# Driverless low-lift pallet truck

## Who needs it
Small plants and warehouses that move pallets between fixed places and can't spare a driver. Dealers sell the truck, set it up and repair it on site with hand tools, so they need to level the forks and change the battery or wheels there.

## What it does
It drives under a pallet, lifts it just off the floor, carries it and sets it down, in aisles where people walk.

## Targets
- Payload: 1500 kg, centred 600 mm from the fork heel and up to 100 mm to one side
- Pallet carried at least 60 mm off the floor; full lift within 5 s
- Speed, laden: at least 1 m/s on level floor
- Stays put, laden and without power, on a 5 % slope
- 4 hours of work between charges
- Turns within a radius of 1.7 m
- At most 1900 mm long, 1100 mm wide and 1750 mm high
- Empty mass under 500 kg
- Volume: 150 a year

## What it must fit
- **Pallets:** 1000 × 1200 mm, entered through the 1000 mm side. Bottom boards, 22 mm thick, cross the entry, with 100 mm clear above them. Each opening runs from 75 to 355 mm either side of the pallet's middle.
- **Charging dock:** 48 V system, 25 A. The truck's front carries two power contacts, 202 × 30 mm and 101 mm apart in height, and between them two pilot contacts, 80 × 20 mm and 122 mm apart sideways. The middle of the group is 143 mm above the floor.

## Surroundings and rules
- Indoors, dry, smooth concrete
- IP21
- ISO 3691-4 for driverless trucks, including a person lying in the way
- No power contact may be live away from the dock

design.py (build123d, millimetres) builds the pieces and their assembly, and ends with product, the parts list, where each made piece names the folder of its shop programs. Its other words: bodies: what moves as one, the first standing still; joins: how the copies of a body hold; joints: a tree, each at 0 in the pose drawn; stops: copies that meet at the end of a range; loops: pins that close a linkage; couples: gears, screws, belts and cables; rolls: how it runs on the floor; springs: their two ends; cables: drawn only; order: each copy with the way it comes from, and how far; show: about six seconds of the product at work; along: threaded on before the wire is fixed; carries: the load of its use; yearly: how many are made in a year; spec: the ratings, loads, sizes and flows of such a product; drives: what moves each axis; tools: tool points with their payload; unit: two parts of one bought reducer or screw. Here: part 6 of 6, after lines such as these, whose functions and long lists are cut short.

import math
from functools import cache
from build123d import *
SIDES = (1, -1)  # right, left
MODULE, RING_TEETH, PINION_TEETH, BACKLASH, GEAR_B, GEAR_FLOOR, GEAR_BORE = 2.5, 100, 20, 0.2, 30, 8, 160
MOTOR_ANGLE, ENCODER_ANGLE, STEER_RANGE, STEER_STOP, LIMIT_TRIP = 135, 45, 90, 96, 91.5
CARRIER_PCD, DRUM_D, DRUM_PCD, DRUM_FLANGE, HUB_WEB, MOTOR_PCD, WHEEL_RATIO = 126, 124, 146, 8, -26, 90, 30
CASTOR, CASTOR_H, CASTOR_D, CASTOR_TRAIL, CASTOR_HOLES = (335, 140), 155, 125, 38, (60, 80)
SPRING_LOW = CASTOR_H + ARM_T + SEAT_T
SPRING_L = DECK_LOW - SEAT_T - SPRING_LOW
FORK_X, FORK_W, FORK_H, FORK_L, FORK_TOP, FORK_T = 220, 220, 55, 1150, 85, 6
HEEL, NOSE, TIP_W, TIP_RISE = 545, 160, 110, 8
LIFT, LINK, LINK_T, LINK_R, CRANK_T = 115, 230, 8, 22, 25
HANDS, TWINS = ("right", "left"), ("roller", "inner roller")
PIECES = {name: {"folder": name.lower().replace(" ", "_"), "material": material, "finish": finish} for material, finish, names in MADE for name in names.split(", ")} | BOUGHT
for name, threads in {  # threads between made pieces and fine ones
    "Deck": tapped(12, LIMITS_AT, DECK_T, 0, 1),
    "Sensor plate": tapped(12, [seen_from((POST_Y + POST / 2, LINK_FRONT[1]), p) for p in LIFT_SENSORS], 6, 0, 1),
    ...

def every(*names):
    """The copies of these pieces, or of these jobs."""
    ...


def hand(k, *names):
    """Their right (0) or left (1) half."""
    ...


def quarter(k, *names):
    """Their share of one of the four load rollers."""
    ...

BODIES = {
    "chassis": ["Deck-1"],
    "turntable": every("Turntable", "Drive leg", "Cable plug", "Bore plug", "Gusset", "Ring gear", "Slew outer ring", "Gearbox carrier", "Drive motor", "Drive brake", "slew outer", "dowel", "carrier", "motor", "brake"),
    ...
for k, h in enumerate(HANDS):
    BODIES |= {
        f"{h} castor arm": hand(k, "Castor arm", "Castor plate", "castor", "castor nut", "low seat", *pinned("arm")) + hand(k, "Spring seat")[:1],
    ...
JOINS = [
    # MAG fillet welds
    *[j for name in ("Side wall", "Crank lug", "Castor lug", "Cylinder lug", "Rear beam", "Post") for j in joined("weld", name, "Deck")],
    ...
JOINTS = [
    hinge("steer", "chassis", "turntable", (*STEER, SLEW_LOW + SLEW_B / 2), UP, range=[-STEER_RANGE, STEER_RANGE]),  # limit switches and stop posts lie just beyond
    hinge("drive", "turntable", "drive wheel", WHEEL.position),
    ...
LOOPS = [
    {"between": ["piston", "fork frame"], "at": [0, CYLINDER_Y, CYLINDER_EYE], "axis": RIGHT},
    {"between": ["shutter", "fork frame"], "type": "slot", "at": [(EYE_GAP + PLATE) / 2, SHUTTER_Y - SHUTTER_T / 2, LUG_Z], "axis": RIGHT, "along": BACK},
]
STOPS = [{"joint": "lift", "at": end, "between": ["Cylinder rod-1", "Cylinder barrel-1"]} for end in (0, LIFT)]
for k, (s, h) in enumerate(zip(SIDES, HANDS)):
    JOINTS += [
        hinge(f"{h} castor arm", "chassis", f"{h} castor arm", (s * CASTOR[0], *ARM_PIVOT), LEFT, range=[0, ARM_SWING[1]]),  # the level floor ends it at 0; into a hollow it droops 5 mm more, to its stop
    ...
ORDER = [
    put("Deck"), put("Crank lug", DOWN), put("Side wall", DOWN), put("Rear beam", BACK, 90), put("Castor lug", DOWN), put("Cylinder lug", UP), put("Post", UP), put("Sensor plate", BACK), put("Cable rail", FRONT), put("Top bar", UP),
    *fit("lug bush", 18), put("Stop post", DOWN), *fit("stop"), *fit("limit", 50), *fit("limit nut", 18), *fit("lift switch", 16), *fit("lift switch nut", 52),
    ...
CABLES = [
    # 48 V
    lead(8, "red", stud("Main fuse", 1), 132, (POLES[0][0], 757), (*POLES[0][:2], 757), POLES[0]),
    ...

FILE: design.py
product = {
    "name": "Driverless low-lift pallet truck",
    "yearly": 150,
    "pieces": PIECES,
    "bodies": BODIES,
    "joins": JOINS,
    "joints": JOINTS,
    "stops": STOPS,
    "loops": LOOPS,
    "couples": [
        {"follows": "drive rotor", "drive": "drive", "ratio": -WHEEL_RATIO, "between": ["Gearbox sun-1", "Gearbox drum-1"], "unit": True},
        {"follows": "steering pinion", "drive": "steer", "ratio": -RING_TEETH / PINION_TEETH, "between": ["Pinion-1", "Ring gear-1"]},
        {"follows": "encoder pinion", "drive": "steer", "ratio": -RING_TEETH / PINION_TEETH, "between": ["Encoder pinion-1", "Ring gear-1"]},
    ],
    "drives": [
        {"joint": "drive", "by": ["Drive motor-1", "Drive rotor-1"], "rated": 64, "peak": 190, "speed": 600, "brake": True},  # 2.4 N m x 30 x 0.9; 1.1 m/s
        {"joint": "steer", "by": ["Steering motor-1", "Steering shaft-1"], "rated": 80, "peak": 240, "speed": 90, "brake": False},  # 0.64 N m x 30 x 5 x 0.85
        {"joint": "lift", "by": ["Cylinder barrel-1", "Cylinder rod-1"], "rated": 18000, "peak": 20000, "speed": 30, "brake": True},  # 40 mm bore at 145 and 160 bar; the "brake" is the power pack's check valve
    ],
    "tools": [{"on": "Fork-1", "at": [0, HEEL + 600, FORK_TOP], "payload_kg": 1500}],
    "carries": [{"on": every("Fork"), "newtons": 14700}],
    "rolls": {"along": [0, -1, 0], "wheels": [["drive", "Drive tyre-1"], *[[f"{h} castor wheel", *hand(k, "Castor wheel")] for k, h in enumerate(HANDS)], *[[f"{h} {roller}", *quarter(2 * k + j, "Roller tyre")] for k, h in enumerate(HANDS) for j, roller in enumerate(TWINS)]], "driven_by": "drive"},
    "springs": [{"copy": f"Castor spring-{k + 1}", "from": ["chassis", [s * CASTOR[0], CASTOR[1], SPRING_LOW + SPRING_L]], "to": [f"{HANDS[k]} castor arm", [s * CASTOR[0], CASTOR[1], SPRING_LOW]]} for k, s in enumerate(SIDES)],
    "cables": CABLES,
    "order": ORDER,
    "show": [
        {"move": {"drive": -330}, "seconds": 1.3},
        {"move": {"lift": LIFT}, "seconds": 1.3},
        {"move": {"drive": 220}, "seconds": 1.5},
        {"move": {"steer": STEER_RANGE}, "seconds": 0.8},
        {"move": {"steer": 0}, "seconds": 0.6},
        {"move": {"lift": 0}, "seconds": 1},
    ],
    "spec": {"grams": 450000, "volts": 48, "ip": 21},
}
